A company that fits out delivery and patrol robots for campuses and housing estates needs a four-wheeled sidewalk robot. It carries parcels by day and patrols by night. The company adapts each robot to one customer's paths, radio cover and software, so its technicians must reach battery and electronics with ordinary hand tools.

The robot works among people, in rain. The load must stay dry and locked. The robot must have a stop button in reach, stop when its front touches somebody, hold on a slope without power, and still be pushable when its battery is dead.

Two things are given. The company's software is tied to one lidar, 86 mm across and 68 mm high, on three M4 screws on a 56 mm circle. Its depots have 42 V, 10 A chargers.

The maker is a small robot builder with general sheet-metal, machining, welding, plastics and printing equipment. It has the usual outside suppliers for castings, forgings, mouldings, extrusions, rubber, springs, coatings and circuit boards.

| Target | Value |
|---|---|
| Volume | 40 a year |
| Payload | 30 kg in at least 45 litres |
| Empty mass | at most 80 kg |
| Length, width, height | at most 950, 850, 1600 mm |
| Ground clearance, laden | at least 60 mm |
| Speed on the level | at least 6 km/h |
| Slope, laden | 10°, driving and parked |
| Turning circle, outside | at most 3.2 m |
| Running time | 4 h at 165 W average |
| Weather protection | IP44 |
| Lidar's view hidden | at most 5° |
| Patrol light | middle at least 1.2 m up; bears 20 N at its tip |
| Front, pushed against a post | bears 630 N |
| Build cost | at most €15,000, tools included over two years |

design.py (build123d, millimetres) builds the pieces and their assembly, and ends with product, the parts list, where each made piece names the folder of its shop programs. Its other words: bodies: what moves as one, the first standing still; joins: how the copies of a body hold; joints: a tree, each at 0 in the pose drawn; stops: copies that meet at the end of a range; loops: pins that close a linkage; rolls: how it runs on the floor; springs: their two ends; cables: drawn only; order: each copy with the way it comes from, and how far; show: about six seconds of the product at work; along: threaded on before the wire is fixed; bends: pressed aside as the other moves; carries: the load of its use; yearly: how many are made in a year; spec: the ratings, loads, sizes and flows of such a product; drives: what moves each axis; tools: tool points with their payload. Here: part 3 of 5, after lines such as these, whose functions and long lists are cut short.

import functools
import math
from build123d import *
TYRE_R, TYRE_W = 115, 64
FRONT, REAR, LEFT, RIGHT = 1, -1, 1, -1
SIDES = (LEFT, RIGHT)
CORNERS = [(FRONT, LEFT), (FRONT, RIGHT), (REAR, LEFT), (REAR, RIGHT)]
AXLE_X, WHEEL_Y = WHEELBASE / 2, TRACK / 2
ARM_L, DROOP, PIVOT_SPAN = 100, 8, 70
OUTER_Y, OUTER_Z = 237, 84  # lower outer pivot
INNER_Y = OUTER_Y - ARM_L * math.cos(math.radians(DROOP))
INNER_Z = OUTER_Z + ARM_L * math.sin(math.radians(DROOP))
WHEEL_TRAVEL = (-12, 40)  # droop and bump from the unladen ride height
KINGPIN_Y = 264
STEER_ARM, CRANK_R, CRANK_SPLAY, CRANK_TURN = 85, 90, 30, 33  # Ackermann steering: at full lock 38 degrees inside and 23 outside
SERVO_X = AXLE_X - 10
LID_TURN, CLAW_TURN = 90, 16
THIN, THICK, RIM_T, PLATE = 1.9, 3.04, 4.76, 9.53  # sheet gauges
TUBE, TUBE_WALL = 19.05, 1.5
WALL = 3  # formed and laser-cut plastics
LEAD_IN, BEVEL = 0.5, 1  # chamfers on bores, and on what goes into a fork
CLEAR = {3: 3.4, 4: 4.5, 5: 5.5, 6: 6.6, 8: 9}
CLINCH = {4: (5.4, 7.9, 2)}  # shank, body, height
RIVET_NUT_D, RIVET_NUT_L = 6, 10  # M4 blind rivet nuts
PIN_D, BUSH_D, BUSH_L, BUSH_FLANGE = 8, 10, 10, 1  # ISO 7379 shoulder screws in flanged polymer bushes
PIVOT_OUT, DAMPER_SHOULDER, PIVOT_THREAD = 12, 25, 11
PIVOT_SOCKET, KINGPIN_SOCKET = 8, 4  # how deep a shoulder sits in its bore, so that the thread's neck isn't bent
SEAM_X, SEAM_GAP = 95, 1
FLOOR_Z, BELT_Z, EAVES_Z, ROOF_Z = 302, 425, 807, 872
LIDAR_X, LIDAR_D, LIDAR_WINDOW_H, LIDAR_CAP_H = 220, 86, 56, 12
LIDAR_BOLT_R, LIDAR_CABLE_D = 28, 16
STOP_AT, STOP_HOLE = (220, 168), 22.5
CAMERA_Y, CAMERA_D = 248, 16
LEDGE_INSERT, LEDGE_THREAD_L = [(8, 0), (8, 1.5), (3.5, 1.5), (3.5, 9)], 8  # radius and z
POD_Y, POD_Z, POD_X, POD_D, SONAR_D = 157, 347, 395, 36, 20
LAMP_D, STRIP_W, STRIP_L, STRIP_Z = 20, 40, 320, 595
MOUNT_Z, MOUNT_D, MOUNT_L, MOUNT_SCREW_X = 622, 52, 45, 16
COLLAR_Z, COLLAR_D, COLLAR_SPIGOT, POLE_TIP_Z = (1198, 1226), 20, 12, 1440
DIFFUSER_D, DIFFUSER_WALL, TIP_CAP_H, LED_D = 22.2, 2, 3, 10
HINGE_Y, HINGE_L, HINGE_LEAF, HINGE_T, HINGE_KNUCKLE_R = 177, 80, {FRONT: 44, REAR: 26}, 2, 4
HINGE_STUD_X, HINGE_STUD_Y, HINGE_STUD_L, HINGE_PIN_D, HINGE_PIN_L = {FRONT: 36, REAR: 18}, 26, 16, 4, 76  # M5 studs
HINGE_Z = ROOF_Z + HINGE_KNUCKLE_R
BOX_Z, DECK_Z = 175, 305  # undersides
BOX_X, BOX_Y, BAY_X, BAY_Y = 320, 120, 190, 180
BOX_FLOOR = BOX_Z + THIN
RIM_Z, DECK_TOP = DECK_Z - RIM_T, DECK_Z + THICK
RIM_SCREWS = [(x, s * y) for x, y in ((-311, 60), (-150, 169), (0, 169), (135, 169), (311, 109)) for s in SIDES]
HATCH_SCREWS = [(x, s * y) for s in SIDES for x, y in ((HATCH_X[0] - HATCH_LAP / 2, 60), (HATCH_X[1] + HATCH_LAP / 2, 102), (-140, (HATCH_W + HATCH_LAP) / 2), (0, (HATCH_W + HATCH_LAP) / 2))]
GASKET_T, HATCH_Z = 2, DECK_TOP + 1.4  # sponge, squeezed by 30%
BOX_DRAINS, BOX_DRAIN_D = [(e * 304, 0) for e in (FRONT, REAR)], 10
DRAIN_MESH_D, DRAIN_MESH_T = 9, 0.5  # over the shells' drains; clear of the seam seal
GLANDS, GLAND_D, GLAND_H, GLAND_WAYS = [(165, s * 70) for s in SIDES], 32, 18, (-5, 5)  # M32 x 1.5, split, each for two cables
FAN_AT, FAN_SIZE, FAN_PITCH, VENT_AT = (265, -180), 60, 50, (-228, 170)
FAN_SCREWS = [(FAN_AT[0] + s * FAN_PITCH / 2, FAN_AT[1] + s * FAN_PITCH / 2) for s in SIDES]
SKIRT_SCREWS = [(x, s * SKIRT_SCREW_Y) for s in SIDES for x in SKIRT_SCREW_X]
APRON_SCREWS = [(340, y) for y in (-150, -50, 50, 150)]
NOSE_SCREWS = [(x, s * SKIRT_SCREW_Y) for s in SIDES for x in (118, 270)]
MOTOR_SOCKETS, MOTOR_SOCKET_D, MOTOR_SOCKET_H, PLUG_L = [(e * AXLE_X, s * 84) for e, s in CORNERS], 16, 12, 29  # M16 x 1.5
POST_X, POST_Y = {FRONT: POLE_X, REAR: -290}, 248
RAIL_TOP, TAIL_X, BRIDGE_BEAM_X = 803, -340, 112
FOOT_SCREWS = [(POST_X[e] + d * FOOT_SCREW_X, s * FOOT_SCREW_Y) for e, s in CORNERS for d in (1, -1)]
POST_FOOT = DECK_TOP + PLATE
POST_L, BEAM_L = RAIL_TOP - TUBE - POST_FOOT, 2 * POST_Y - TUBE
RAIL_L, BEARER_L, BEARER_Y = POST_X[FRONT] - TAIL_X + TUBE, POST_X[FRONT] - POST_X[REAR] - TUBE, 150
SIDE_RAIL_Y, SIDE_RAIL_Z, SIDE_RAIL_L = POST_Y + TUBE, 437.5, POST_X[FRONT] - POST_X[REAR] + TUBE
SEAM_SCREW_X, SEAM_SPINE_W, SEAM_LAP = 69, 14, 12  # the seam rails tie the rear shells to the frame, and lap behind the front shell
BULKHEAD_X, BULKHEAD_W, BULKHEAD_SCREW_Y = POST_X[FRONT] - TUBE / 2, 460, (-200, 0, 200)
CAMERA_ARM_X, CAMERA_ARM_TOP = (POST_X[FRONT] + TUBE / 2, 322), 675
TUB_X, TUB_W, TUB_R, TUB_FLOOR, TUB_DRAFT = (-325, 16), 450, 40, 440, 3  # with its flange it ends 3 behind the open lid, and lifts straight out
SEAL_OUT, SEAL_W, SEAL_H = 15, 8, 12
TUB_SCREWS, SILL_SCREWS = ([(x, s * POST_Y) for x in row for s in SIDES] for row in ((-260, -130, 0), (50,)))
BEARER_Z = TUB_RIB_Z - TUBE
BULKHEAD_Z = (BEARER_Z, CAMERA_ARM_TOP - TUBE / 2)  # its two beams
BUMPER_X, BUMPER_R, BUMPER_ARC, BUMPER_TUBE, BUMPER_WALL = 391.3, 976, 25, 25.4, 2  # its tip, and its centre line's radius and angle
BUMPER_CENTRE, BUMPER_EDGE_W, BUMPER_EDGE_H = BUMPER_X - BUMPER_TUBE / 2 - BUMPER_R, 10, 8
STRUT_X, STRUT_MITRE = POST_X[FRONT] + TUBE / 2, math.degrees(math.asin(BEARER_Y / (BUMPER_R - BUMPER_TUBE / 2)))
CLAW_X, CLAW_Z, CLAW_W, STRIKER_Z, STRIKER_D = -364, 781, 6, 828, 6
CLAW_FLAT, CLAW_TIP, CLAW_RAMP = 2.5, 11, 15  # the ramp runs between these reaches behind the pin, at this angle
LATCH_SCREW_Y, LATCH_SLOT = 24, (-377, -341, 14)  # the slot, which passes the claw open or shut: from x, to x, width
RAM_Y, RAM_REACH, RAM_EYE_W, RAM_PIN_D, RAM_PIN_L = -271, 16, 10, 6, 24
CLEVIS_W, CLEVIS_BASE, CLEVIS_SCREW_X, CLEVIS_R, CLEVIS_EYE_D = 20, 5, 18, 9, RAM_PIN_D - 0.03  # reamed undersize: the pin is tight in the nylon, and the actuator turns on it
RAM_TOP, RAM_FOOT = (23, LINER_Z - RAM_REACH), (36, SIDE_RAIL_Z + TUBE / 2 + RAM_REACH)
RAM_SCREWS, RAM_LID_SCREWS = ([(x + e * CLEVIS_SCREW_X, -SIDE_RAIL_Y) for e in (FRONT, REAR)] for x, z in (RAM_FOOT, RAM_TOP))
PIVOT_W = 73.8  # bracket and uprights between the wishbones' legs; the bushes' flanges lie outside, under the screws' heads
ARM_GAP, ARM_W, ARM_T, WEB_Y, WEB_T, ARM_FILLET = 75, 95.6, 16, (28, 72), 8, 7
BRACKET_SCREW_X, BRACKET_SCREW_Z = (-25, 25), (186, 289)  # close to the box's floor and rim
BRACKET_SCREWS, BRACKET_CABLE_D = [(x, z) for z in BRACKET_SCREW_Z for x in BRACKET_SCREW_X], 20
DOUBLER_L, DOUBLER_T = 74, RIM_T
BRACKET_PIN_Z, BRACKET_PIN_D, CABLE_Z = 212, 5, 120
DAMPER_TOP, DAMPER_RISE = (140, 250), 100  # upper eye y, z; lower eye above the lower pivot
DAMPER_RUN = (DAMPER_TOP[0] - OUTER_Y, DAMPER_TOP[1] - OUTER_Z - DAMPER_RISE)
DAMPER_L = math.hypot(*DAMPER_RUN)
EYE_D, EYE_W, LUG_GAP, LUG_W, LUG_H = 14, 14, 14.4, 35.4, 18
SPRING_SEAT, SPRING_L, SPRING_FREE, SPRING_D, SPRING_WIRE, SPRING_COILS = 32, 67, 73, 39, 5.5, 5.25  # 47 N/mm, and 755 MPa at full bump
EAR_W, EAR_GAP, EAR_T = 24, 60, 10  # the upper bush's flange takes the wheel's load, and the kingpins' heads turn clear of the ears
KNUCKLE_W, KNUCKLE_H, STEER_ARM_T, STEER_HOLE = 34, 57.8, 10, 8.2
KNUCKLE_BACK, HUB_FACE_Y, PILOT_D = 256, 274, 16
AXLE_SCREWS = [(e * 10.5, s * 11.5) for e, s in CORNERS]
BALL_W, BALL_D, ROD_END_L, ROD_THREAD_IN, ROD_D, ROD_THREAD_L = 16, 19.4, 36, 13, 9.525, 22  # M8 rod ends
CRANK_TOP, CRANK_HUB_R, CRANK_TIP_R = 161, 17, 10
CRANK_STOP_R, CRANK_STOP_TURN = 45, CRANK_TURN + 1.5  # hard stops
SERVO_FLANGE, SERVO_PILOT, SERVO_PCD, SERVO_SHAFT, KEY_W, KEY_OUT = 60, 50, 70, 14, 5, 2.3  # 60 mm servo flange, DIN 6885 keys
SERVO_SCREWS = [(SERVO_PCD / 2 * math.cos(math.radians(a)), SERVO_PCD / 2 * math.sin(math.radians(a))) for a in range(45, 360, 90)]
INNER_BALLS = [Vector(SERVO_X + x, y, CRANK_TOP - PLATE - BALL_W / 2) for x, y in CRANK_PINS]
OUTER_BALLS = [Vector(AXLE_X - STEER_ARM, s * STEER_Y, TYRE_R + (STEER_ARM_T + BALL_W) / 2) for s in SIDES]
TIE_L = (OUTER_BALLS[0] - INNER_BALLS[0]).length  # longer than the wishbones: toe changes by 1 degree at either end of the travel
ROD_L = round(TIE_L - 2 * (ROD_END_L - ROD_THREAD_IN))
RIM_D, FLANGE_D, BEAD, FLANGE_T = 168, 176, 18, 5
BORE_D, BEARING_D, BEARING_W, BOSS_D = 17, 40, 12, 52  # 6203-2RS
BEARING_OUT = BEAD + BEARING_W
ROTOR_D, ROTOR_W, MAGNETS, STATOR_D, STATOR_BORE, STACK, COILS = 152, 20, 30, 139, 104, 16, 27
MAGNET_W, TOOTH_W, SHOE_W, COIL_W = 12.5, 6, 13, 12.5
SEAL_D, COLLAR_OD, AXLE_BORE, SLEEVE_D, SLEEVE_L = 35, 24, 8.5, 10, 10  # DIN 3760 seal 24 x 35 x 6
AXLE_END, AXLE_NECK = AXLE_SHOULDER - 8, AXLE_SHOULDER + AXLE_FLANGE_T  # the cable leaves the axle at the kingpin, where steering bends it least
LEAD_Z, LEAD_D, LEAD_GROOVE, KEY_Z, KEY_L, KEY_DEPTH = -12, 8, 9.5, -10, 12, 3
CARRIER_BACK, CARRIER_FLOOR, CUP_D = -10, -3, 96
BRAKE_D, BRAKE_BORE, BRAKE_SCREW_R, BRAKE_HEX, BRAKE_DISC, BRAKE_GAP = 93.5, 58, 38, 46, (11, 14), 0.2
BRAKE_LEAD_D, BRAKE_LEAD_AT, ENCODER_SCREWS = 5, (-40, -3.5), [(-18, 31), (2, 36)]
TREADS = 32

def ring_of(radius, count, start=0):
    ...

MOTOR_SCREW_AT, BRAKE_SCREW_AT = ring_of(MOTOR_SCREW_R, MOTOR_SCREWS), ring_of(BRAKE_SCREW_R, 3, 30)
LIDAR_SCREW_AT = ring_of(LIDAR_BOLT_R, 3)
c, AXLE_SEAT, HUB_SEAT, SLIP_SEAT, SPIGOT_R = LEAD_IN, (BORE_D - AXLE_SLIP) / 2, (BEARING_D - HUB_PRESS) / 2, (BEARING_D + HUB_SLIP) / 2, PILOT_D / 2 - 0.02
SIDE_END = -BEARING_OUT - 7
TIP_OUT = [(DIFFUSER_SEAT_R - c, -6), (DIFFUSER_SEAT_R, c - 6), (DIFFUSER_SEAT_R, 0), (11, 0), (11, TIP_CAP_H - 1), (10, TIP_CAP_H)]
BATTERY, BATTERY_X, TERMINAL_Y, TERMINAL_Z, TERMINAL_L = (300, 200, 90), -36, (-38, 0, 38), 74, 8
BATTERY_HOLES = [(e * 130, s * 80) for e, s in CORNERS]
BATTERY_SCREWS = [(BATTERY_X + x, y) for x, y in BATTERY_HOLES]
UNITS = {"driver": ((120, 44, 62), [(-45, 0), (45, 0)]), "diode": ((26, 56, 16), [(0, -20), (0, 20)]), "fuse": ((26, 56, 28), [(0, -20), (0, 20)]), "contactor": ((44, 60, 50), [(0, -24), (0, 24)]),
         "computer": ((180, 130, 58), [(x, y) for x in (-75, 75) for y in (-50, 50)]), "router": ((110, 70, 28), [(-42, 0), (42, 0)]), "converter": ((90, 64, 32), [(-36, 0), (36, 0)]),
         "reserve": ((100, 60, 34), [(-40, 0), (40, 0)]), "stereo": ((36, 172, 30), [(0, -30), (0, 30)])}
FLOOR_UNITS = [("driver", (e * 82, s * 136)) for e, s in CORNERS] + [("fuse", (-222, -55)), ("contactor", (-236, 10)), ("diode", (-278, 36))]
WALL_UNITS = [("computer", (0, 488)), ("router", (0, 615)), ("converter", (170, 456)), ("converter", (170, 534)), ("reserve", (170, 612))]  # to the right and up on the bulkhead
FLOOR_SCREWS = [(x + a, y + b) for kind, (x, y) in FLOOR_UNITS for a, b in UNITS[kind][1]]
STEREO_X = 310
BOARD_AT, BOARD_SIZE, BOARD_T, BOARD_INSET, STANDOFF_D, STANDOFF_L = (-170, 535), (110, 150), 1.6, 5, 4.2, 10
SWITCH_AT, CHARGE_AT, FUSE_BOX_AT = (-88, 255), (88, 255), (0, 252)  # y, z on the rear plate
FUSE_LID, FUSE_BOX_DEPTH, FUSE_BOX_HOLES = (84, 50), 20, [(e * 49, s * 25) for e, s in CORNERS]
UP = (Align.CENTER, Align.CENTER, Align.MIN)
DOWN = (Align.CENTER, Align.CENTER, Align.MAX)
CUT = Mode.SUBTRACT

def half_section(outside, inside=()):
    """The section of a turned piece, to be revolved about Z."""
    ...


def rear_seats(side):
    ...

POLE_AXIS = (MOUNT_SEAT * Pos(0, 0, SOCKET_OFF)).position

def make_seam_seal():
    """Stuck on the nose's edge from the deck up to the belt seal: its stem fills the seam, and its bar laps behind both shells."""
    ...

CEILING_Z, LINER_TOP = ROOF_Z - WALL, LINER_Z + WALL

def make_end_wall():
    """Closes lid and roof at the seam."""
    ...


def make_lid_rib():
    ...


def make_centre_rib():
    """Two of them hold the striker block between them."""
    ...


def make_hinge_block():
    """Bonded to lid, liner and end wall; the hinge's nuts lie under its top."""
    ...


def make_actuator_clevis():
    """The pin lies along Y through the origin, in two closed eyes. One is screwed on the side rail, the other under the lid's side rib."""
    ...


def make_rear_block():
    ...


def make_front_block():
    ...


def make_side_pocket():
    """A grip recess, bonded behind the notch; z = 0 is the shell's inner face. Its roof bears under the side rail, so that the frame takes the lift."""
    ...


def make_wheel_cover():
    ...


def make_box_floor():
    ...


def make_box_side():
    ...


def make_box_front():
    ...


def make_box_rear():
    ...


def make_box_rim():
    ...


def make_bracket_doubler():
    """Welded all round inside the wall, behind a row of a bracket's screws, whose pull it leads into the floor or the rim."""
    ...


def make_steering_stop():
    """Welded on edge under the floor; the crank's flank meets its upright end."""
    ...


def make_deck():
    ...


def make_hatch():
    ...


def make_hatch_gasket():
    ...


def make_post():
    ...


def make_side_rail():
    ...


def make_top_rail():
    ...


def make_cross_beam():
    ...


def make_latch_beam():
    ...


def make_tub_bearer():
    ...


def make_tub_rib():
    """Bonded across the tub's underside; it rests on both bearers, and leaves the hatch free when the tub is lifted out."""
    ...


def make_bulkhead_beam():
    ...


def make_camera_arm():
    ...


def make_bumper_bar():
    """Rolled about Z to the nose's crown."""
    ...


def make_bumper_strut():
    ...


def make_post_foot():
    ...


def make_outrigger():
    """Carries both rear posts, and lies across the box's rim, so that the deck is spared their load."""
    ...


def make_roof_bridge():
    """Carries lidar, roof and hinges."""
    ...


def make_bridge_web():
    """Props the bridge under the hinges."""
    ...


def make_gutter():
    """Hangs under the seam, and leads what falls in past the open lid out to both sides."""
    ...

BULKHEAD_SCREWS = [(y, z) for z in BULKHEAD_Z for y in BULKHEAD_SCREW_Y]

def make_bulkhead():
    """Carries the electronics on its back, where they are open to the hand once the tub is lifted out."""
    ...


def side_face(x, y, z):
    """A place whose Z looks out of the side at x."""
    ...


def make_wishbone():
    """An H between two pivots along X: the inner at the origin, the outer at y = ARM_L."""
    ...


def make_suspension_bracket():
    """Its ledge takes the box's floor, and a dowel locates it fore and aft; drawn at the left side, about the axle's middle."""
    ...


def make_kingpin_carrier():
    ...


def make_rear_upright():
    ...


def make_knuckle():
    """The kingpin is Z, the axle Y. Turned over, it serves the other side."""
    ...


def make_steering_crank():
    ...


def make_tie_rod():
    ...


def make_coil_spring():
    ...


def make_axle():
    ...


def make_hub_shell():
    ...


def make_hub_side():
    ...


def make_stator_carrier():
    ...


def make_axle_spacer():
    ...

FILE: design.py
def make_pole_tip():
    with BuildPart() as tip:
        revolve(half_section(TIP_OUT), Axis.Z)
    return tip.part


# ================================================================ standard parts
def screw(d, length, head, key):
    """A socket screw: head is its outline above the bearing face."""
    tip = min(0.12 * d, 0.6)
    with BuildPart() as part:
        revolve(half_section([(d / 2 - tip, -length), (d / 2, tip - length), (d / 2, 0), *head]), Axis.Z)
        with BuildSketch(Plane.XY.offset(head[-1][1])):
            RegularPolygon(key / 2, 6, major_radius=False)
        extrude(amount=-0.55 * head[-1][1], mode=CUT)
    return part.part


@functools.cache
def make_cap_screw(d, length):
    r = {4: 3.5, 5: 4.25, 6: 5, 8: 6.5}[d]
    return screw(d, length, [(r, 0), (r, 0.9 * d), (r - 0.1 * d, d)], {4: 3, 5: 4, 6: 5, 8: 6}[d])


@functools.cache
def make_button_screw(d, length):
    r, h = {3: 2.85, 4: 3.8, 5: 4.75, 6: 5.25, 8: 7}[d], 0.55 * d
    return screw(d, length, [(r, 0), (r, 0.15 * h), (0.9 * r, 0.4 * h), (0.5 * r, h)], {3: 2, 4: 2.5, 5: 3, 6: 4, 8: 5}[d])


@functools.cache
def make_shoulder_screw(d, shoulder, thread, thread_l):
    r, h = 6.5, 5.5
    with BuildPart() as part:
        add(screw(d - 0.03, shoulder, [(r, 0), (r, h - 0.6), (r - 0.6, h)], d / 2))
        Cylinder(thread / 2, shoulder + thread_l, align=DOWN)
    return part.part


def make_ledge_insert():
    with BuildPart() as insert:
        revolve(half_section(LEDGE_INSERT), Axis.Z)
        Cylinder(2, LEDGE_THREAD_L, align=UP, mode=CUT)
    return insert.part


def make_set_screw(d, length):
    with BuildPart() as part:
        revolve(half_section([(d / 2 - c, -length), (d / 2, c - length), (d / 2, 0)]), Axis.Z)
        with BuildSketch():
            RegularPolygon(d / 4, 6, major_radius=False)
        extrude(amount=-length / 2, mode=CUT)
    return part.part


@functools.cache
def make_nut(d, flats, height, crown=0):
    with BuildPart() as nut:
        with BuildSketch():
            RegularPolygon(flats / 2, 6, major_radius=False)
        extrude(amount=height)
        if crown:
            Cylinder(0.44 * flats, height + crown, align=UP)
        Hole(d / 2)
    return nut.part


def make_flange_nut():
    with BuildPart() as nut:
        add(make_nut(5, 8, 4.7, 2.4))
        add(make_ring(11.8, 5, 1))
    return nut.part


@functools.cache
def make_ring(outer, bore, length, start=0):
    with BuildPart() as ring:
        revolve(half_section([(outer / 2, start), (outer / 2, start + length)], [(bore / 2, start), (bore / 2, start + length)]), Axis.Z)
    return ring.part


@functools.cache
def make_dowel(d, length):
    with BuildPart() as pin:
        Cylinder(d / 2, length, align=UP)
        chamfer(pin.edges().filter_by(GeomType.CIRCLE), 0.1 * d)
    return pin.part


@functools.cache
def make_clinch_nut(d):
    shank, body, height = CLINCH[d]
    with BuildPart() as nut:
        Cylinder(body / 2, height, align=UP)
        Cylinder(shank / 2, 0.9, align=DOWN)
        Hole(d / 2)
    return nut.part


def make_bush():
    """Its flange lies on z = 0."""
    with BuildPart() as bush:
        Cylinder(BUSH_D / 2, BUSH_L - BUSH_FLANGE, align=DOWN)
        chamfer(bush.edges().sort_by(Axis.Z)[0], LEAD_IN)
        Cylinder(7.5, BUSH_FLANGE, align=UP)
        Hole(PIN_D / 2 + 0.02)
    return bush.part


def make_bearing_outer():
    with BuildPart() as ring:
        revolve(half_section([(BEARING_D / 2, 0), (BEARING_D / 2, BEARING_W)], [(16.5, 0), (16.5, 0.3), (12.3, 0.3), (12.3, BEARING_W - 0.3), (16.5, BEARING_W - 0.3), (16.5, BEARING_W)]), Axis.Z)
    return ring.part


def make_key():
    with BuildPart() as key:
        with BuildSketch(Plane.YZ.offset(BORE_D / 2 - KEY_DEPTH)):
            with Locations((0, KEY_Z)):
                SlotOverall(KEY_L - 0.04, KEY_W - 0.03, rotation=90)
        extrude(amount=KEY_W)
    return key.part


def make_gland():
    """Split, so that cables go in with their plugs on; its rubber insert closes round them."""
    with BuildPart() as gland:
        Cylinder(GLAND_D / 2, 10, align=DOWN)
        Cylinder(GLAND_D / 2 + 4, GLAND_H, align=UP)
        with Locations(*[(0, y) for y in GLAND_WAYS]):
            Hole(2.5)
    return gland.part


def make_motor_socket():
    """Its flange lies on z = 0, and its mouth looks along Z."""
    with BuildPart() as socket:
        with BuildSketch():
            RegularPolygon(9.5, 6, major_radius=False)
        extrude(amount=3)
        Cylinder(MOTOR_SOCKET_D / 2, MOTOR_SOCKET_H, align=DOWN)
        with Locations((0, 0, 3)):
            Hole(6, 11)
    return socket.part


def make_motor_plug():
    """Slim enough to pass the pilot holes of knuckle and upright."""
    with BuildPart() as plug:
        revolve(half_section([(5.5, -6), (6, -5.5), (6, 3), (7, 3), (7, 14), (6, 15), (5, PLUG_L)]), Axis.Z)
    return plug.part


def make_drain_valve():
    """A duckbill that snaps into the floor."""
    r = BOX_DRAIN_D / 2
    with BuildPart() as valve:
        revolve(half_section([(2, -9), (r - 1, -3), (r + 1, 0), (r, 0), (r, THIN), (r + 2, THIN), (r + 2, THIN + 0.8)], [(0.5, -9), (r - 2, -2), (r - 2, THIN + 0.8)]), Axis.Z)
    return valve.part


@functools.cache
def make_drain_mesh():
    """Woven wire; its openings are left out."""
    with BuildPart() as mesh:
        Cylinder(DRAIN_MESH_D / 2, DRAIN_MESH_T, align=UP)
    return mesh.part


CLIP_D, CLIP_T = 5, 0.7  # DIN 6799


def make_actuator_pin():
    with BuildPart() as pin:
        Cylinder(RAM_PIN_D / 2, RAM_PIN_L)
        chamfer(pin.edges().filter_by(GeomType.CIRCLE), 0.3)
        with Locations(*[(0, 0, s * (CLEVIS_W / 2 + 0.1 + CLIP_T / 2)) for s in SIDES]):
            Cylinder(RAM_PIN_D / 2, CLIP_T + 0.05, mode=CUT)
            Cylinder(CLIP_D / 2, CLIP_T + 0.05)
    return pin.part


def make_e_clip():
    with BuildPart() as clip:
        with BuildSketch():
            Circle(5.5)
            Circle(CLIP_D / 2, mode=CUT)
            Rectangle(8, 4.1, align=(Align.MIN, Align.CENTER), mode=CUT)
        extrude(amount=CLIP_T)
    return clip.part


def make_grommet(d, t):
    """For a hole d in a wall that runs from z = 0 to t."""
    r = d / 2
    with BuildPart() as grommet:
        revolve(half_section([(r + 1, -2), (r + 1.5, 0), (r, 0), (r, t), (r + 3, t), (r + 2, t + 2)], [(r - 2.5, -2), (r - 2.5, t + 2)]), Axis.Z)
    return grommet.part


# ================================================================ bought units of the running gear
def make_tyre():
    """Solid rubber, with a centre groove and slanted shoulder grooves."""
    half, seat, lip = TYRE_W / 2, RIM_D / 2 + 0.025, FLANGE_D / 2 + 0.5
    with BuildPart() as tyre:
        with BuildSketch(Plane.XZ):
            with BuildLine():
                Polyline((seat, 0), (seat, BEAD), (lip, BEAD), (lip, BEAD + FLANGE_T + 2), (93, half - 2))
                ThreePointArc((93, half - 2), (100, half - 0.8), (106.5, half - 6.5))
                ThreePointArc((106.5, half - 6.5), (112.6, 14), (TYRE_R, 1.5))
                Polyline((TYRE_R, 1.5), (TYRE_R - 3, 1), (TYRE_R - 3, 0), (seat, 0))
            make_face()
            mirror(about=Plane.XZ)
        revolve(axis=Axis.Z)
        with Locations(*[Rot(0, 0, 360 * k / TREADS) * Pos(TYRE_R - 2.5, 0, s * 19) * Rot(0, -s * 24, 0) * Rot(s * 32, 0, 0) for k in range(TREADS) for s in SIDES]):
            Box(9, 3.5, 33, mode=CUT)
    return tyre.part


def make_stator():
    with BuildPart() as stator:
        Cylinder(STATOR_BORE / 2 + 4, STACK)
        with PolarLocations(STATOR_D / 2 - 8, COILS, 180):
            Box(15.4, TOOTH_W, STACK)
            Box(10, COIL_W, STACK + 10)
        with PolarLocations(STATOR_D / 2 - 1.2, COILS, 180):
            Box(1.8, SHOE_W, STACK)
        Hole(STATOR_BORE / 2)
    return stator.part


def make_rotor():
    with BuildPart() as rotor:
        add(make_ring(ROTOR_D - 0.1, ROTOR_D - 6, ROTOR_W, -ROTOR_W / 2))
        with PolarLocations(ROTOR_D / 2 - 4.3, MAGNETS):
            Box(3, MAGNET_W, ROTOR_W - 2)
    return rotor.part


def make_encoder_board():
    with BuildPart() as board:
        with BuildSketch(Plane.XY.offset(CARRIER_BACK)):
            with Locations(Pos(-8, 33.5) * Rot(0, 0, 14)):
                RectangleRounded(30, 18, 2)
            with Locations(*ENCODER_SCREWS):
                Circle(CLEAR[3] / 2, mode=CUT)
        extrude(amount=-BOARD_T)
        with Locations((-8, 33.5, CARRIER_BACK - BOARD_T)):
            Box(6, 6, 3.4, align=DOWN)
    return board.part


def make_brake_magnet():
    """Magnet with springs and armature, three spacers that set the gap, and the counter-plate: the springs' force stays inside it."""
    armature, plate = BRAKE_DISC[0] - BRAKE_GAP, BRAKE_DISC[1] + BRAKE_GAP
    with BuildPart() as magnet:
        add(make_ring(BRAKE_D, BRAKE_BORE, armature - CARRIER_FLOOR, CARRIER_FLOOR))
        with Locations(*[(x, y, armature) for x, y in ring_of(BRAKE_D / 2 - 3.25, 3, 90)]):
            Cylinder(3, plate - armature, align=UP)
        add(make_ring(BRAKE_D, BRAKE_BORE, BEAD - 1 - plate, plate))
        with Locations(*[(x, y, CARRIER_FLOOR) for x, y in BRAKE_SCREW_AT]):
            Cylinder(2, 8, align=UP, mode=CUT)
    return magnet.part


def make_brake_disc():
    """Lined on both faces; it floats on the hub shell's hexagon."""
    with BuildPart() as disc:
        with BuildSketch(Plane.XY.offset(BRAKE_DISC[0])):
            Circle(BRAKE_D / 2 - 7)
            RegularPolygon(BRAKE_HEX / 2 + 0.1, 6, major_radius=False, mode=CUT)
        extrude(amount=BRAKE_DISC[1] - BRAKE_DISC[0])
    return disc.part


def arm_angle(lift):
    """How far the wishbones turn when the wheel rises by lift."""
    return math.degrees(math.asin((OUTER_Z + lift - INNER_Z) / ARM_L)) + DROOP


def damper_run(lift):
    """From the damper's lower eye to its upper one."""
    return Vector(DAMPER_TOP[0] - INNER_Y - ARM_L * math.cos(math.radians(arm_angle(lift) - DROOP)), DAMPER_RUN[1] - lift)


REBOUND, BUMP = (damper_run(lift).length - DAMPER_L for lift in WHEEL_TRAVEL)
DAMPER_SWING, PISTON = [math.copysign(damper_run(0).get_angle(damper_run(lift)), lift) for lift in WHEEL_TRAVEL], (47, 53)
DAMPER_D, DAMPER_NECK, DAMPER_BODY_L = 20, 21, 66
SPRING_PILOT_R, SPRING_PILOT_L, PRELOAD_NUT_T = SPRING_D / 2 - SPRING_WIRE - 0.5, 4, 5  # a pilot centres each end of the spring
BUFFER_TOP, BUFFER_D, BUFFER_L = SPRING_SEAT + SPRING_L - SPRING_PILOT_L, 18, 15  # the bump stop cushions the last quarter of the bump travel


def eye(d, width, bore, z, toward):
    """An eye about X at height z, with a neck that runs to the height toward."""
    with BuildPart() as part:
        with BuildSketch(Plane.YZ):
            with Locations((0, z)):
                Circle(d / 2)
            with Locations((0, (z + toward) / 2)):
                Rectangle(0.7 * d, abs(toward - z))
            with Locations((0, z)):
                Circle(bore / 2, mode=CUT)
        extrude(amount=width / 2, both=True)
    return part.part


def make_damper_body():
    with BuildPart() as body:
        add(eye(EYE_D, EYE_W, PIN_D + 0.04, 0, DAMPER_NECK))
        Cylinder(DAMPER_D / 2 - 0.8, 3 * DAMPER_NECK, mode=Mode.INTERSECT)  # the eye is turned under the thread's core, so that the nuts pass
        revolve(half_section([(DAMPER_D / 2, DAMPER_NECK), (DAMPER_D / 2, DAMPER_BODY_L)]), Axis.Z)
        revolve(half_section([(7.05, PISTON[0] + BUMP), (7.05, PISTON[1] + REBOUND), (4.05, PISTON[1] + REBOUND), (4.05, DAMPER_BODY_L)]), Axis.Z, mode=CUT)
    return body.part


def make_damper_rod():
    seat, pilot = SPRING_SEAT + SPRING_L, SPRING_PILOT_R
    with BuildPart() as rod:
        revolve(half_section([(7, PISTON[0]), (7, PISTON[1]), (4, PISTON[1]), (4, BUFFER_TOP), (pilot, BUFFER_TOP), (pilot, seat), (SPRING_D / 2 + 0.5, seat), (SPRING_D / 2 + 0.5, seat + 2), (9, seat + 3)]), Axis.Z)
        add(eye(EYE_D, EYE_W, PIN_D + 0.04, DAMPER_L, seat + 2))
    return rod.part


def make_preload_nut():
    """The spring's seat lies on z = 0."""
    with BuildPart() as nut:
        Cylinder(SPRING_D / 2 + 0.5, PRELOAD_NUT_T, align=DOWN)
        Cylinder(SPRING_PILOT_R, SPRING_PILOT_L, align=UP)
        Hole(DAMPER_D / 2)
    return nut.part


def make_rod_end():
    with BuildPart() as housing:
        Cylinder(12, 9)
        with Locations(Rot(0, 90, 0)):
            add(revolve(half_section([(4.5, 10), (6.25, 18), (6.25, ROD_END_L)]), Axis.Z, mode=Mode.PRIVATE))
        with Locations(side_face(ROD_END_L, 0, 0)):
            Hole(4, 16)
        Sphere(BALL_D / 2 + 0.03, mode=CUT)
    return housing.part


def make_rod_end_ball():
    with BuildPart() as ball:
        Sphere(BALL_D / 2)
        Box(BALL_D + 1, BALL_D + 1, BALL_W, mode=Mode.INTERSECT)
        Hole(4.05)
    return ball.part


SERVO_H = 112


def make_steering_servo():
    """The flange lies on z = 0."""
    with BuildPart() as case:
        with BuildSketch():
            RectangleRounded(SERVO_FLANGE, SERVO_FLANGE, 4)
        extrude(amount=14)
        Cylinder(SERVO_FLANGE / 2 - 1, 58, align=UP)
        with BuildSketch(Plane.XY.offset(52)) as motor:
            Rectangle(SERVO_FLANGE, SERVO_FLANGE)
            chamfer(motor.vertices(), 7)
        extrude(amount=SERVO_H - 52)
        Cylinder(SERVO_PILOT / 2, 4, align=DOWN)
        Cylinder(10.05, 20, mode=CUT)
        with Locations(*SERVO_SCREWS):
            Cylinder(2.5, 13, align=UP, mode=CUT)
        with Locations(*[side_face(-SERVO_FLANGE / 2, y, SERVO_H - 14) for y in (-10, 10)]):
            Cylinder(7, 8, align=UP)
    return case.part


def make_servo_shaft():
    top, end = CRANK_TOP - BOX_FLOOR, CRANK_TOP - PLATE + 0.5 - BOX_FLOOR
    with BuildPart() as shaft:
        revolve(half_section([(SERVO_SHAFT / 2 - c, end), (SERVO_SHAFT / 2 - 0.01, end + c), (SERVO_SHAFT / 2 - 0.01, top), (10, top), (10, 9.9)]), Axis.Z)
        with Locations((0, 0, end + c)):
            Box(SERVO_SHAFT / 2 + 2, KEY_W - 0.03, top - end - c, align=(Align.MIN, Align.CENTER, Align.MIN))
        with Locations((0, 0, end)):
            Cylinder(3, 14, align=UP, mode=CUT)
    return shaft.part

# ================================================================ bought units of the body
def hinge_leaf(end):
    """The pin lies along Y through the origin; the roof leaf's bore is blind at +Y."""
    spans = [(-HINGE_L / 2, -20), (20, HINGE_L / 2)] if end == FRONT else [(-19.8, 19.8)]
    with BuildPart() as leaf:
        with BuildSketch(Plane.XY.offset(-HINGE_KNUCKLE_R)):
            with Locations((end * (HINGE_LEAF[end] + 4.5) / 2, 0)):
                RectangleRounded(HINGE_LEAF[end] - 4.5, HINGE_L, 2)
            for a, b in spans:
                with Locations((end * 4, (a + b) / 2)):
                    Rectangle(7, b - a)
        extrude(amount=HINGE_T)
        for a, b in spans:
            with Locations(Pos(0, (a + b) / 2, 0) * Rot(90, 0, 0)):
                Cylinder(HINGE_KNUCKLE_R - 0.2, b - a)
        with Locations(Plane.XZ.offset(HINGE_L / 2)):
            Hole(HINGE_PIN_D / 2 + (0 if end == FRONT else 0.04), HINGE_PIN_L)
        with Locations(*[(end * HINGE_STUD_X[end], d * HINGE_STUD_Y, -HINGE_KNUCKLE_R) for d in (1, -1)]):
            Cylinder(2.5, HINGE_STUD_L, align=DOWN)
    return leaf.part


def lid_point(spot, angle):
    """Where a point (x, z) of the lid lies when the lid is open by angle."""
    a, x, z = math.radians(angle), spot[0] - SEAM_X, spot[1] - HINGE_Z
    return SEAM_X + x * math.cos(a) + z * math.sin(a), HINGE_Z - x * math.sin(a) + z * math.cos(a)


RAM_L = math.dist(RAM_TOP, RAM_FOOT)
RAM_STROKE, RAM_TUBE, RAM_MOTOR_Y = math.dist(lid_point(RAM_TOP, LID_TURN), RAM_FOOT) - RAM_L, 285, 25
RAM_TRAVEL, RAM_GUIDE, RAM_NUT_L = 150, RAM_TUBE - 12, 40  # the rod's nut meets the guide bush when the lid is open, and has 2 to spare when it is shut


def make_actuator_case():
    """Gear case, lead screw's tube, and the motor beside it."""
    low = RAM_GUIDE - RAM_TRAVEL - RAM_NUT_L
    with BuildPart() as case:
        add(eye(EYE_D, RAM_EYE_W - 0.2, RAM_PIN_D + 0.06, 0, 17))
        with BuildSketch(Plane.XY.offset(16)):
            with Locations((0, RAM_MOTOR_Y / 2)):
                SlotCenterToCenter(RAM_MOTOR_Y, 26, rotation=90)
        extrude(amount=28)
        with Locations((0, RAM_MOTOR_Y, 40)):
            Cylinder(12.5, 62, align=UP)
        revolve(half_section([(11, 40), (11, RAM_TUBE)], [(7.05, 40), (7.05, low), (9.05, low), (9.05, RAM_GUIDE), (7.05, RAM_GUIDE), (7.05, RAM_TUBE)]), Axis.Z)
    return case.part


def make_actuator_rod():
    nut = RAM_GUIDE - RAM_STROKE
    with BuildPart() as rod:
        revolve(half_section([(9, nut - RAM_NUT_L), (9, nut), (7, nut), (7, RAM_L - 24), (4, RAM_L - 20)]), Axis.Z)
        add(eye(EYE_D, RAM_EYE_W - 0.2, RAM_PIN_D + 0.06, RAM_L, RAM_L - 22))
    return rod.part


LATCH_FACE, LATCH_SCREW_Z = TAIL_X - TUBE / 2 - CLAW_X, RAIL_TOP - TUBE / 2 - CLAW_Z


def make_latch_case():
    with BuildPart() as case:
        with Locations((0, 0, -4)):
            Box(2 * LATCH_FACE, 68, 48)
        with Locations((0, 0, -9)):
            Box(2 * LATCH_FACE - 4, CLAW_W + 0.2, 40, align=UP, mode=CUT)
        Cylinder(2.5, 20, rotation=(90, 0, 0))
        with Locations(*[side_face(LATCH_FACE, s * LATCH_SCREW_Y, LATCH_SCREW_Z) for s in SIDES]):
            Hole(2, 9)
    return case.part


def make_latch_claw():
    """The ramp under its tip draws the lid onto the seal; the pin then lies under the flat, where prising can't cam it open."""
    hook, r = STRIKER_Z - CLAW_Z + STRIKER_D / 2 + 0.1, STRIKER_D / 2 + 0.2
    rise = (CLAW_TIP - CLAW_FLAT) * math.tan(math.radians(CLAW_RAMP))
    with BuildPart() as claw:
        with BuildSketch(Plane.XZ):
            Polygon((-4, 0), (4, 0), (4, 26), (9, 38), (9, hook - 2), (4, hook + 8), (-CLAW_TIP, hook + 6), (-CLAW_TIP, hook + rise), (-CLAW_FLAT, hook), (r, hook), (r, 41), (-4, 28), align=None)
            Circle(7)
            Circle(2.53, mode=CUT)
        extrude(amount=CLAW_W / 2, both=True)
    return claw.part


def make_lid_seal():  # its hollow is left out
    with BuildPart() as seal:
        with BuildSketch():
            for grow, mode in ((SEAL_OUT, Mode.ADD), (SEAL_OUT - SEAL_W, CUT)):
                RectangleRounded(TUB_X[1] - TUB_X[0] + 2 * grow, TUB_W + 2 * grow, TUB_R + grow, mode=mode)
        extrude(amount=SEAL_H)
        fillet(seal.edges().group_by(Axis.Z)[-1], 3)
    return seal.part


def make_bumper_edge():
    """On the bumper bar, touching the nose: it trips when the nose gives 3, and is solid at 5, half of what the nose springs back from."""
    with BuildPart() as edge:
        with BuildSketch(Plane.XZ):
            with Locations((BUMPER_R + BUMPER_TUBE / 2, 0)):
                SlotOverall(2 * BUMPER_EDGE_H, BUMPER_EDGE_W)
                Rectangle(2 * BUMPER_EDGE_H, 2 * BUMPER_EDGE_W, align=(Align.MAX, Align.CENTER), mode=CUT)
        revolve(axis=Axis.Z, revolution_arc=BUMPER_ARC)
    return edge.part


def make_lidar():
    with BuildPart() as lidar:
        Cylinder(LIDAR_D / 2 - 1, LIDAR_WINDOW_H, align=UP)
        Cylinder(6, 14, align=DOWN)
        with Locations(*LIDAR_SCREW_AT):
            Cylinder(2, 11, align=UP, mode=CUT)
    return lidar.part


def make_lidar_cap():
    with BuildPart() as cap:
        Cylinder(LIDAR_D / 2, LIDAR_CAP_H, align=UP)
        fillet(cap.edges().filter_by(GeomType.CIRCLE).sort_by(Axis.Z)[-1], 3)
    return cap.part


def panel_part(body_d, body_l, head):
    """A round part for a hole in a panel, whose face is z = 0."""
    with BuildPart() as part:
        revolve(half_section([(body_d / 2 - c, -body_l), (body_d / 2, c - body_l), (body_d / 2, 0), *head]), Axis.Z)
    return part.part


def make_stop_button():
    return panel_part(22, 40, [(14, 0), (14, 7), (10, 8), (10, 10), (18.5, 11), (18.5, 17), (15, 20), (6, 21.5)])


def make_main_switch():
    with BuildPart() as switch:
        add(panel_part(22, 30, [(16, 0), (16, 6), (13, 9)]))
        with Locations((0, 0, 8)):
            Box(8, 34, 12, align=UP)
    return switch.part


def make_charge_socket():
    with BuildPart() as socket:
        add(panel_part(22, 30, [(14, 0), (14, 3), (11, 3), (11, 5), (13, 5), (13, 13), (12, 14)]))  # with its screw cap on
    return socket.part


def make_key_lock():
    with BuildPart() as lock:
        add(panel_part(22, 30, [(14, 0), (14, 2), (11, 4)]))
        with Locations((0, 0, 4)):
            Box(2, 9, 16, mode=CUT)
    return lock.part


def make_fuse_box():
    """Its gasketed flange lies inside the panel on z = 0, and its lid stands out along Z."""
    with BuildPart() as fuses:
        with BuildSketch():
            RectangleRounded(FUSE_LID[0] + 26, FUSE_LID[1] + 14, 6)
        extrude(amount=-9)
        with BuildSketch(Plane.XY.offset(-FUSE_BOX_DEPTH)):
            RectangleRounded(*FUSE_LID, 5)
        extrude(amount=2 * FUSE_BOX_DEPTH)
        with Locations(*FUSE_BOX_HOLES):
            Hole(2, 8)
    return fuses.part


def make_aerial():
    with BuildPart() as aerial:
        Cylinder(30, 14, align=DOWN)
        fillet(aerial.edges().sort_by(Axis.Z)[0], 4)
    return aerial.part


def make_camera():
    return panel_part(CAMERA_D - 0.1, 26, [(11, 0), (11, 2), (7, 2), (6, 3.6), (3, 4.8)])


def make_sonar():
    return panel_part(SONAR_D - 0.1, 24, [(12, 0), (11.5, 1.2), (8, 1.2), (8, 0.6)])


def make_rear_lamp():
    return panel_part(LAMP_D - 0.1, 18, [(18, 0), (18, 3), (14, 6), (6, 7.5)])


def make_speaker():
    with BuildPart() as speaker:
        revolve(half_section([(12, -20), (12, -11), (25, -3), (25, 0)]), Axis.Z)
        revolve(half_section([(6, -7), (21, 0)]), Axis.Z, mode=CUT)
    return speaker.part


def make_led_stick():
    with BuildPart() as stick:
        Cylinder(LED_D / 2 - 0.04, POLE_TIP_Z - COLLAR_Z[1] - 16, align=UP)
    return stick.part


def make_fan():
    with BuildPart() as fan:
        with BuildSketch():
            RectangleRounded(FAN_SIZE, FAN_SIZE, 4)
            Circle(FAN_SIZE / 2 - 2, mode=CUT)
            Circle(12)
            with PolarLocations(20, 7):
                Rectangle(19, 1.5, rotation=20)
        extrude(amount=20)
        with Locations(*[(x - FAN_AT[0], y - FAN_AT[1]) for x, y in FAN_SCREWS]):
            Cylinder(2, 8, align=UP, mode=CUT)
    return fan.part


def make_vent_filter():
    with BuildPart() as mat:
        Box(FAN_PITCH, FAN_PITCH, 5, align=UP)
    return mat.part


def make_battery():
    length, width, height = BATTERY
    with BuildPart() as battery:
        Box(length, width, height, align=UP)
        fillet(battery.edges().filter_by(Axis.Z), 8)
        with Locations((0, 0, height)):  # carrying handle
            Box(150, 25, 26, align=UP)
            Box(130, 25, 20, align=UP, mode=CUT)
        with Locations(*BATTERY_HOLES):
            Cylinder(3, 12, align=UP, mode=CUT)
        with Locations(*[side_face(-length / 2, y, TERMINAL_Z) for y in TERMINAL_Y]):
            Cylinder(8, TERMINAL_L, align=UP)
    return battery.part


SOCKET_H = 6
# Keyed sockets on top of each box, as x, y.
SOCKETS = {"driver": [(x, 0) for x in (-46, -16, 16, 46)], "diode": [(0, -17), (0, 17)], "fuse": [(0, -17), (0, 17)], "contactor": [(-12, -18), (12, 18), (12, -18), (-12, 18)],
           "computer": [(x, 54) for x in range(-81, 82, 18)], "router": [(-40, -22), (35, 20)], "reserve": [(-30, 0)], "converter": [(-30, 20), (0, 20), (30, 20)], "stereo": []}


@functools.cache
def make_unit(kind):
    (length, width, height), holes = UNITS[kind]
    with BuildPart() as unit:
        with BuildSketch():
            RectangleRounded(length, width, 3)
        extrude(amount=height)
        if kind in ("computer", "converter"):  # cooling fins
            with Locations((0, -14, height)):
                with GridLocations(9, 0, length // 9 - 1, 1):
                    Box(5.5, width - 22, height / 2, mode=CUT)
        if kind == "stereo":  # lenses
            with Locations(*[side_face(length / 2, y, height / 2) for y in (-60, 60)]):
                Cylinder(9, 3, align=UP)
        for spot in SOCKETS[kind]:
            with Locations((*spot, height)):
                Box(13, 11, SOCKET_H, align=UP)
        with Locations(*holes):
            Cylinder(2, 9, align=UP, mode=CUT)
    return unit.part


# ================================================================ places
def facing(at, way, x_dir=None):
    return Plane(origin=at, x_dir=x_dir, z_dir=way).location


def up(spots, z):
    return [Pos(x, y, z) for x, y in spots]


def down(spots, z):
    return [Pos(x, y, z) * Rot(180, 0, 0) for x, y in spots]


CORNER = [Pos(e * AXLE_X, 0, 0) * Rot(0, 0, 90 - 90 * s) for e, s in CORNERS]  # +Y is outward
ARMS = [at * Pos(0, INNER_Y, INNER_Z + k * PIVOT_SPAN) * Rot(-DROOP, 0, 0) for at in CORNER for k in (0, 1)]
UPRIGHTS = [at * Pos(0, OUTER_Y, OUTER_Z) for at in CORNER]
KINGPINS = [at * Pos(0, KINGPIN_Y, TYRE_R) for at in CORNER[:2]]
KNUCKLES = [at * Rot(0, 90 - 90 * s, 0) for at, s in zip(KINGPINS, SIDES)]
DAMPERS = [at * facing((0, 0, DAMPER_RISE), (0, *DAMPER_RUN), (1, 0, 0)) for at in UPRIGHTS]
HUBS = [at * Pos(0, WHEEL_Y, TYRE_R) * Rot(-90, 0, 0) for at in CORNER]
SERVO = Pos(SERVO_X, 0, BOX_FLOOR)
RAM = facing((RAM_FOOT[0], RAM_Y, RAM_FOOT[1]), (RAM_TOP[0] - RAM_FOOT[0], 0, RAM_TOP[1] - RAM_FOOT[1]), (0, 1, 0))
RAM_EYES = [Pos(x, RAM_Y, z) * Rot(0, turn, 0) for (x, z), turn in ((RAM_FOOT, 0), (RAM_TOP, 180))]
BLOCKS = [facing((POST_X[e], s * (POST_Y + TUBE / 2), MOUNT_Z), (0, s, 0), (1, 0, 0)) for e, s in CORNERS]
PANELS = [Pos(*STOP_AT, ROOF_Z), *[facing((-BOX_X, y, z), (-1, 0, 0)) for y, z in (SWITCH_AT, CHARGE_AT)]]
FUSES = facing((THIN - BOX_X, *FUSE_BOX_AT), (-1, 0, 0), (0, 1, 0))
SEAM_SEATS = [facing((SEAM_SCREW_X, s * (y + TUBE / 2), z), (0, -s, 0)) for s in SIDES for y, z in ((SIDE_RAIL_Y, SIDE_RAIL_Z), (POST_Y, RAIL_TOP - TUBE / 2))]
POLE = Pos(POLE_AXIS.X, POLE_AXIS.Y, 0)
ON_BULKHEAD = facing((BULKHEAD_X - THIN, 0, 0), (-1, 0, 0), (0, -1, 0))
BOARD = ON_BULKHEAD * Pos(*BOARD_AT, STANDOFF_L - THIN)
FLOOR_PLACES = [Pos(*spot, BOX_FLOOR) for kind, spot in FLOOR_UNITS]
WALL_PLACES = [ON_BULKHEAD * Pos(*spot) for kind, spot in WALL_UNITS]
BUMPER = Pos(BUMPER_CENTRE, 0, BEARER_Z) * Rot(0, 0, -BUMPER_ARC / 2)
STEREO = Pos(STEREO_X, 0, CAMERA_ARM_TOP)
BULKHEAD_NUTS = [ON_BULKHEAD * at for at in up(BULKHEAD_SCREWS, -THIN)]


def along_rod(start, end):
    """X runs along a tie rod from one ball toward the other."""
    way = (end - start).normalized()
    return Plane(start, way, Vector(0, 0, 1) - way * way.Z).location


ROD_ENDS = [along_rod(*pair) for a, b in zip(INNER_BALLS, OUTER_BALLS) for pair in ((a, b), (b, a))]
TOWARD_X = Rot(0, 90, 0)

if __name__ == "__main__":
    wishbone, bracket, carrier, upright, knuckle = make_wishbone(), make_suspension_bracket(), make_kingpin_carrier(), make_rear_upright(), make_knuckle()
    bush, spring, damper_body, damper_rod = make_bush(), make_coil_spring(), make_damper_body(), make_damper_rod()
    pivot_screw, kingpin_screw, damper_screw = (make_shoulder_screw(PIN_D, n, 6, PIVOT_THREAD) for n in (PIVOT_OUT + PIVOT_SOCKET, PIVOT_OUT + KINGPIN_SOCKET, DAMPER_SHOULDER))
    crank_stop, centre_rib, clevis, ram_pin, clip = make_steering_stop(), make_centre_rib(), make_actuator_clevis(), make_actuator_pin(), make_e_clip()
    axle, hub_shell, hub_side, stator_carrier, spacer, key = make_axle(), make_hub_shell(), make_hub_side(), make_stator_carrier(), make_axle_spacer(), make_key()
    tyre, cover, stator, rotor, encoder, outer_ring = make_tyre(), make_wheel_cover(), make_stator(), make_rotor(), make_encoder_board(), make_bearing_outer()
    brake_magnet, brake_disc, tie_rod, rod_end, ball = make_brake_magnet(), make_brake_disc(), make_tie_rod(), make_rod_end(), make_rod_end_ball()
    box_side_wall, gland, motor_socket, motor_plug, drain = make_box_side(), make_gland(), make_motor_socket(), make_motor_plug(), make_drain_valve()
    strut, ledge_insert, seam_seal, flange_nut = make_bumper_strut(), make_ledge_insert(), make_seam_seal(), make_flange_nut()
    frame_post, top_rail, side_rail, beam, bearer, foot = make_post(), make_top_rail(), make_side_rail(), make_cross_beam(), make_tub_bearer(), make_post_foot()
    bulkhead_beam, camera_arm, tub_rib, key_lock = make_bulkhead_beam(), make_camera_arm(), make_tub_rib(), make_key_lock()
    front_block, rear_block, pocket, end_wall, rib, hinge_block = make_front_block(), make_rear_block(), make_side_pocket(), make_end_wall(), make_lid_rib(), make_hinge_block()
    camera, sonar, lamp, fixed_leaf, lid_leaf = make_camera(), make_sonar(), make_rear_lamp(), hinge_leaf(FRONT), hinge_leaf(REAR)
    doubler, preload_nut = make_bracket_doubler(), make_preload_nut()
    across, beam_z = Rot(-90, 0, 0), RAIL_TOP - TUBE / 2
    assembly = Compound(children=[
        Pos(0, 0, BOX_Z) * make_box_floor(),  # Box floor-1
        *[Pos(0, 0, BOX_FLOOR) * Rot(0, 0, turn) * box_side_wall for turn in (0, 180)],  # Box side
        Plane.YZ.location * Pos(0, BOX_FLOOR, BOX_X - THIN) * make_box_front(),  # Box front-1
        Plane.YZ.location * Pos(0, BOX_FLOOR, -BOX_X) * make_box_rear(),  # Box rear-1
        Pos(0, 0, RIM_Z) * make_box_rim(),  # Box rim-1
        *[at * facing((0, BOX_Y - THIN, z), (0, -1, 0), (1, 0, 0)) * doubler for at in CORNER for z in BRACKET_SCREW_Z],  # Bracket doubler
        *[Pos(SERVO_X, 0, BOX_Z) * Rot(0, 0, -s * (CRANK_STOP_TURN + CRANK_SPLAY)) * facing((-CRANK_STOP_R - s * PLATE / 2, s * CRANK_TIP_R, 0), (s, 0, 0), (0, s, 0)) * crank_stop for s in SIDES],  # Steering stop
        *[at * drain for at in up(BOX_DRAINS, BOX_Z)],  # Drain valve
        *[at * motor_socket for at in down(MOTOR_SOCKETS, BOX_Z)],  # Motor socket
        *[at * make_nut(MOTOR_SOCKET_D, 20, 5) for at in up(MOTOR_SOCKETS, BOX_FLOOR)],  # Socket nut
        *[at * motor_plug for at in down(MOTOR_SOCKETS, BOX_Z)],  # Motor plug
        *[at * bracket for at in CORNER],  # Suspension bracket
        *[at * facing((0, BOX_Y - 4, BRACKET_PIN_Z), (0, 1, 0)) * make_dowel(BRACKET_PIN_D, 12) for at in CORNER],  # Bracket pin
        *[at * facing((x, BOX_Y - THIN - DOUBLER_T, z), (0, -1, 0)) * make_button_screw(6, 16) for at in CORNER for x, z in BRACKET_SCREWS],  # Bracket screw
        *[at * wishbone for at in ARMS],  # Wishbone
        *[at * facing((s * ARM_W / 2, y, 0), (s, 0, 0)) * bush for at in ARMS for y in (0, ARM_L) for s in SIDES],  # Pivot bush
        *[at * facing((s * (PIVOT_W / 2 + PIVOT_OUT), 0, 0), (s, 0, 0)) * pivot_screw for at in ARMS for s in SIDES],  # Inner pivot screw
        *[at * facing((s * (PIVOT_W / 2 + PIVOT_OUT), ARM_L, 0), (s, 0, 0)) * pivot_screw for at in ARMS for s in SIDES],  # Outer pivot screw
        *[at * carrier for at in UPRIGHTS[:2]],  # Kingpin carrier
        *[at * upright for at in UPRIGHTS[2:]],  # Rear upright
        *[at * damper_body for at in DAMPERS],  # Damper body
        *[at * damper_rod for at in DAMPERS],  # Damper rod
        *[at * Pos(0, 0, BUFFER_TOP) * make_ring(BUFFER_D, PIN_D, BUFFER_L, -BUFFER_L) for at in DAMPERS],  # Bump stop
        *[at * Pos(0, 0, SPRING_SEAT) * preload_nut for at in DAMPERS],  # Preload nut
        *[at * Pos(0, 0, SPRING_SEAT - PRELOAD_NUT_T) * make_ring(28, DAMPER_D, 4, -4) for at in DAMPERS],  # Lock nut
        *[at * Pos(0, 0, SPRING_SEAT) * spring for at in DAMPERS],  # Coil spring
        *[at * Pos(DAMPER_SHOULDER - LUG_GAP / 2, 0, z) * TOWARD_X * damper_screw for at in DAMPERS for z in (0, DAMPER_L)],  # Damper screw
        *[at * knuckle for at in KNUCKLES],  # Knuckle
        *[at * facing((0, 0, s * EAR_GAP / 2), (0, 0, -s)) * bush for at in KINGPINS for s in SIDES],  # Kingpin bush
        *[at * facing((0, 0, s * (KNUCKLE_H / 2 + PIVOT_OUT)), (0, 0, s)) * kingpin_screw for at in KINGPINS for s in SIDES],  # Kingpin screw
        *[at * axle for at in HUBS],  # Axle
        *[at * place * make_cap_screw(6, 25) for at in HUBS for place in down(AXLE_SCREWS, KNUCKLE_BACK - WHEEL_Y)],  # Axle screw
        *[at * Pos(0, 0, AXLE_END) * make_ring(SLEEVE_D - 0.05, 8, SLEEVE_L) for at in HUBS],  # Axle sleeve
        *[at * key for at in HUBS],  # Axle key
        *[at * stator_carrier for at in HUBS],  # Stator carrier
        *[at * stator for at in HUBS],  # Stator
        *[at * encoder for at in HUBS],  # Encoder board
        *[at * place * make_button_screw(3, 8) for at in HUBS for place in down(ENCODER_SCREWS, CARRIER_BACK - BOARD_T)],  # Encoder screw
        *[at * spacer for at in HUBS],  # Axle spacer
        *[at * Pos(0, 0, z) * make_ring(24.4, BORE_D, BEARING_W) for at in HUBS for z in (-BEARING_OUT, BEAD)],  # Bearing inner ring
        *[at * Pos(0, 0, z) * outer_ring for at in HUBS for z in (-BEARING_OUT, BEAD)],  # Bearing outer ring
        *[at * hub_side for at in HUBS],  # Hub side
        *[at * Pos(0, 0, SIDE_END) * make_ring(SEAL_D, COLLAR_OD, 6) for at in HUBS],  # Shaft seal
        *[at * Pos(0, 0, -BEAD) * make_ring(78, 62, 2) for at in HUBS],  # Encoder ring
        *[at * hub_shell for at in HUBS],  # Hub shell
        *[at * rotor for at in HUBS],  # Rotor
        *[at * place * make_button_screw(4, 16) for at in HUBS for place in down(MOTOR_SCREW_AT, -BEAD - FLANGE_T)],  # Motor screw
        *[at * tyre for at in HUBS],  # Tyre
        *[at * cover for at in HUBS],  # Wheel cover
        *[at * brake_magnet for at in HUBS],  # Brake magnet
        *[at * brake_disc for at in HUBS],  # Brake disc
        *[at * place * make_button_screw(4, 12) for at in HUBS for place in down(BRAKE_SCREW_AT, CARRIER_BACK)],  # Brake screw
        *[at * make_ring(22, CLEAR[6], 2) for at in [hub * Pos(0, 0, BEARING_OUT) for hub in HUBS] + down([(SERVO_X, 0)], CRANK_TOP - PLATE)],  # End washer
        *[at * Pos(0, 0, 2) * make_button_screw(6, 12) for at in [hub * Pos(0, 0, BEARING_OUT) for hub in HUBS] + down([(SERVO_X, 0)], CRANK_TOP - PLATE)],  # End screw
        SERVO * make_steering_servo(),  # Steering servo-1
        SERVO * make_servo_shaft(),  # Servo shaft-1
        *[SERVO * at * make_button_screw(5, 12) for at in down(SERVO_SCREWS, -THIN)],  # Servo screw
        Pos(SERVO_X, 0, CRANK_TOP - PLATE) * make_steering_crank(),  # Steering crank-1
        *[at * Pos((TIE_L - ROD_L) / 2, 0, 0) * TOWARD_X * tie_rod for at in ROD_ENDS[::2]],  # Tie rod
        *[at * rod_end for at in ROD_ENDS],  # Rod end
        *[Pos(at.position) * ball for at in ROD_ENDS],  # Rod end ball
        *[at * Pos(ROD_END_L, 0, 0) * TOWARD_X * make_nut(8, 13, 4) for at in ROD_ENDS],  # Rod nut
        *[Pos(at) * Rot(180, 0, 0) * Pos(0, 0, BALL_W / 2) * make_button_screw(8, 25) for at in INNER_BALLS],  # Crank bolt
        *[Pos(at) * Pos(0, 0, BALL_W / 2) * make_button_screw(8, 35) for at in OUTER_BALLS],  # Knuckle bolt
        *[Pos(at) * Rot(180, 0, 0) * Pos(0, 0, BALL_W / 2 + STEER_ARM_T) * make_nut(8, 13, 6.8, 2.4) for at in OUTER_BALLS],  # Knuckle nut
        Pos(BATTERY_X, 0, BOX_FLOOR) * make_battery(),  # Battery-1
        *[at * make_button_screw(6, 12) for at in down(BATTERY_SCREWS, BOX_Z)],  # Battery screw
        *[at * make_unit("driver") for at in FLOOR_PLACES[:4]],  # Motor controller
        FUSES * make_fuse_box(),  # Fuse box-1
        *[FUSES * at * make_button_screw(4, 8) for at in up(FUSE_BOX_HOLES, THIN)],  # Fuse box screw
        FLOOR_PLACES[4] * make_unit("fuse"),  # Fuse holder-1
        FLOOR_PLACES[5] * make_unit("contactor"),  # Contactor-1
        FLOOR_PLACES[6] * make_unit("diode"),  # Charge diode-1
        *[at * make_button_screw(4, 8) for at in down(FLOOR_SCREWS, BOX_Z)],  # Floor screw
        PANELS[0] * make_stop_button(),  # Stop button-1
        PANELS[1] * make_main_switch(),  # Main switch-1
        PANELS[2] * make_charge_socket(),  # Charge socket-1
        rear_seats(LEFT)[3] * key_lock,  # Lid lock-1
        rear_seats(RIGHT)[3] * key_lock,  # Brake key-1
        *[at * Rot(180, 0, 0) * Pos(0, 0, t) * make_nut(22, 26, 5) for at, t in [*zip(PANELS, (WALL, THIN, THIN)), *[(rear_seats(s)[3], WALL + 0.1) for s in SIDES]]],  # Panel nut
        Pos(0, 0, DECK_Z) * make_deck(),  # Deck-1
        *[at * make_button_screw(5, 8) for at in up(RIM_SCREWS[2:], DECK_TOP)],  # Deck screw
        *[at * make_button_screw(5, 20) for at in up(RIM_SCREWS[:2], POST_FOOT)],  # Outrigger screw
        *[at * make_clinch_nut(4) for at in down(HATCH_SCREWS, DECK_Z) + up(SKIRT_SCREWS + NOSE_SCREWS + APRON_SCREWS, DECK_TOP)],  # Clinch nut
        Pos(0, 0, DECK_TOP) * make_hatch_gasket(),  # Hatch gasket-1
        Pos(0, 0, HATCH_Z) * make_hatch(),  # Hatch-1
        *[at * make_button_screw(4, 10) for at in up(HATCH_SCREWS, HATCH_Z + THIN)],  # Hatch screw
        *[at * gland for at in up(GLANDS, DECK_TOP)],  # Gland
        *[at * make_nut(GLAND_D, 38, 5) for at in down(GLANDS, DECK_Z)],  # Gland nut
        Pos(*FAN_AT, DECK_TOP) * make_fan(),  # Fan-1
        *[at * make_button_screw(4, 8) for at in down(FAN_SCREWS, DECK_Z)],  # Fan screw
        Pos(*VENT_AT, DECK_TOP) * make_vent_filter(),  # Vent filter-1
        *[Pos(POST_X[e], s * POST_Y, DECK_TOP) * Rot(0, 0, 90 - 90 * s) * foot for e, s in CORNERS[:2]],  # Post foot
        Pos(0, 0, DECK_TOP) * make_outrigger(),  # Outrigger-1
        *[at * make_button_screw(6, 12) for at in down(FOOT_SCREWS, DECK_Z)],  # Foot screw
        *[Pos(POST_X[e], s * POST_Y, POST_FOOT) * Rot(0, 0, 90 - 90 * s) * frame_post for e, s in CORNERS],  # Post
        *[facing((TAIL_X - TUBE / 2, s * POST_Y, beam_z), (1, 0, 0), (0, 0, -s)) * top_rail for s in SIDES],  # Top rail
        *[facing((POST_X[REAR] - TUBE / 2, s * SIDE_RAIL_Y, SIDE_RAIL_Z), (1, 0, 0), (0, 0, -s)) * side_rail for s in SIDES],  # Side rail
        *[Pos(x, -BEAM_L / 2, z) * across * beam for x, z in ((POST_X[REAR], BEARER_Z), (POST_X[FRONT], beam_z), (BRIDGE_BEAM_X, beam_z))],  # Cross beam
        *[Pos(POST_X[FRONT], -BEAM_L / 2, z) * across * bulkhead_beam for z in BULKHEAD_Z],  # Bulkhead beam
        *[Pos(CAMERA_ARM_X[0], y, BULKHEAD_Z[1]) * TOWARD_X * camera_arm for x, y in UNITS["stereo"][1]],  # Camera arm
        Pos(TAIL_X, -BEAM_L / 2, beam_z) * across * make_latch_beam(),  # Latch beam-1
        *[Pos(POST_X[REAR] + TUBE / 2, s * BEARER_Y, BEARER_Z) * TOWARD_X * bearer for s in SIDES],  # Tub bearer
        *[facing((STRUT_X, s * BEARER_Y, BEARER_Z), (1, 0, 0), (0, s, 0)) * strut for s in SIDES],  # Bumper strut
        BUMPER * make_bumper_bar(),  # Bumper bar-1
        BUMPER * make_bumper_edge(),  # Bumper edge-1
        Pos(0, 0, 0) * make_gutter(),  # Gutter-1
        Plane.YZ.location * Pos(0, RAIL_TOP, BRIDGE_BEAM_X - TUBE / 2 + 1) * make_bridge_web(),  # Bridge web-1

        *[at * make_ring(RIVET_NUT_D, 4, RIVET_NUT_L, -RIVET_NUT_L) for at in BULKHEAD_NUTS + up(TUB_SCREWS + SILL_SCREWS, RAIL_TOP) + up(RAM_SCREWS, SIDE_RAIL_Z + TUBE / 2)],  # Rivet nut
        Pos(0, 0, 0) * make_roof_bridge(),  # Roof bridge-1
        Pos(LIDAR_X, 0, CEILING_Z - THICK) * make_grommet(LIDAR_CABLE_D, THICK),  # Lidar grommet-1
        ON_BULKHEAD * Pos(0, 0, -THIN) * make_bulkhead(),  # Bulkhead-1
        *[at * Pos(0, 0, THIN) * make_button_screw(4, 12) for at in BULKHEAD_NUTS],  # Bulkhead screw
        WALL_PLACES[0] * make_unit("computer"),  # Computer-1
        WALL_PLACES[1] * make_unit("router"),  # Router-1
        WALL_PLACES[2] * make_unit("converter"),  # Converter 24 V-1
        WALL_PLACES[3] * make_unit("converter"),  # Converter 12 V-1
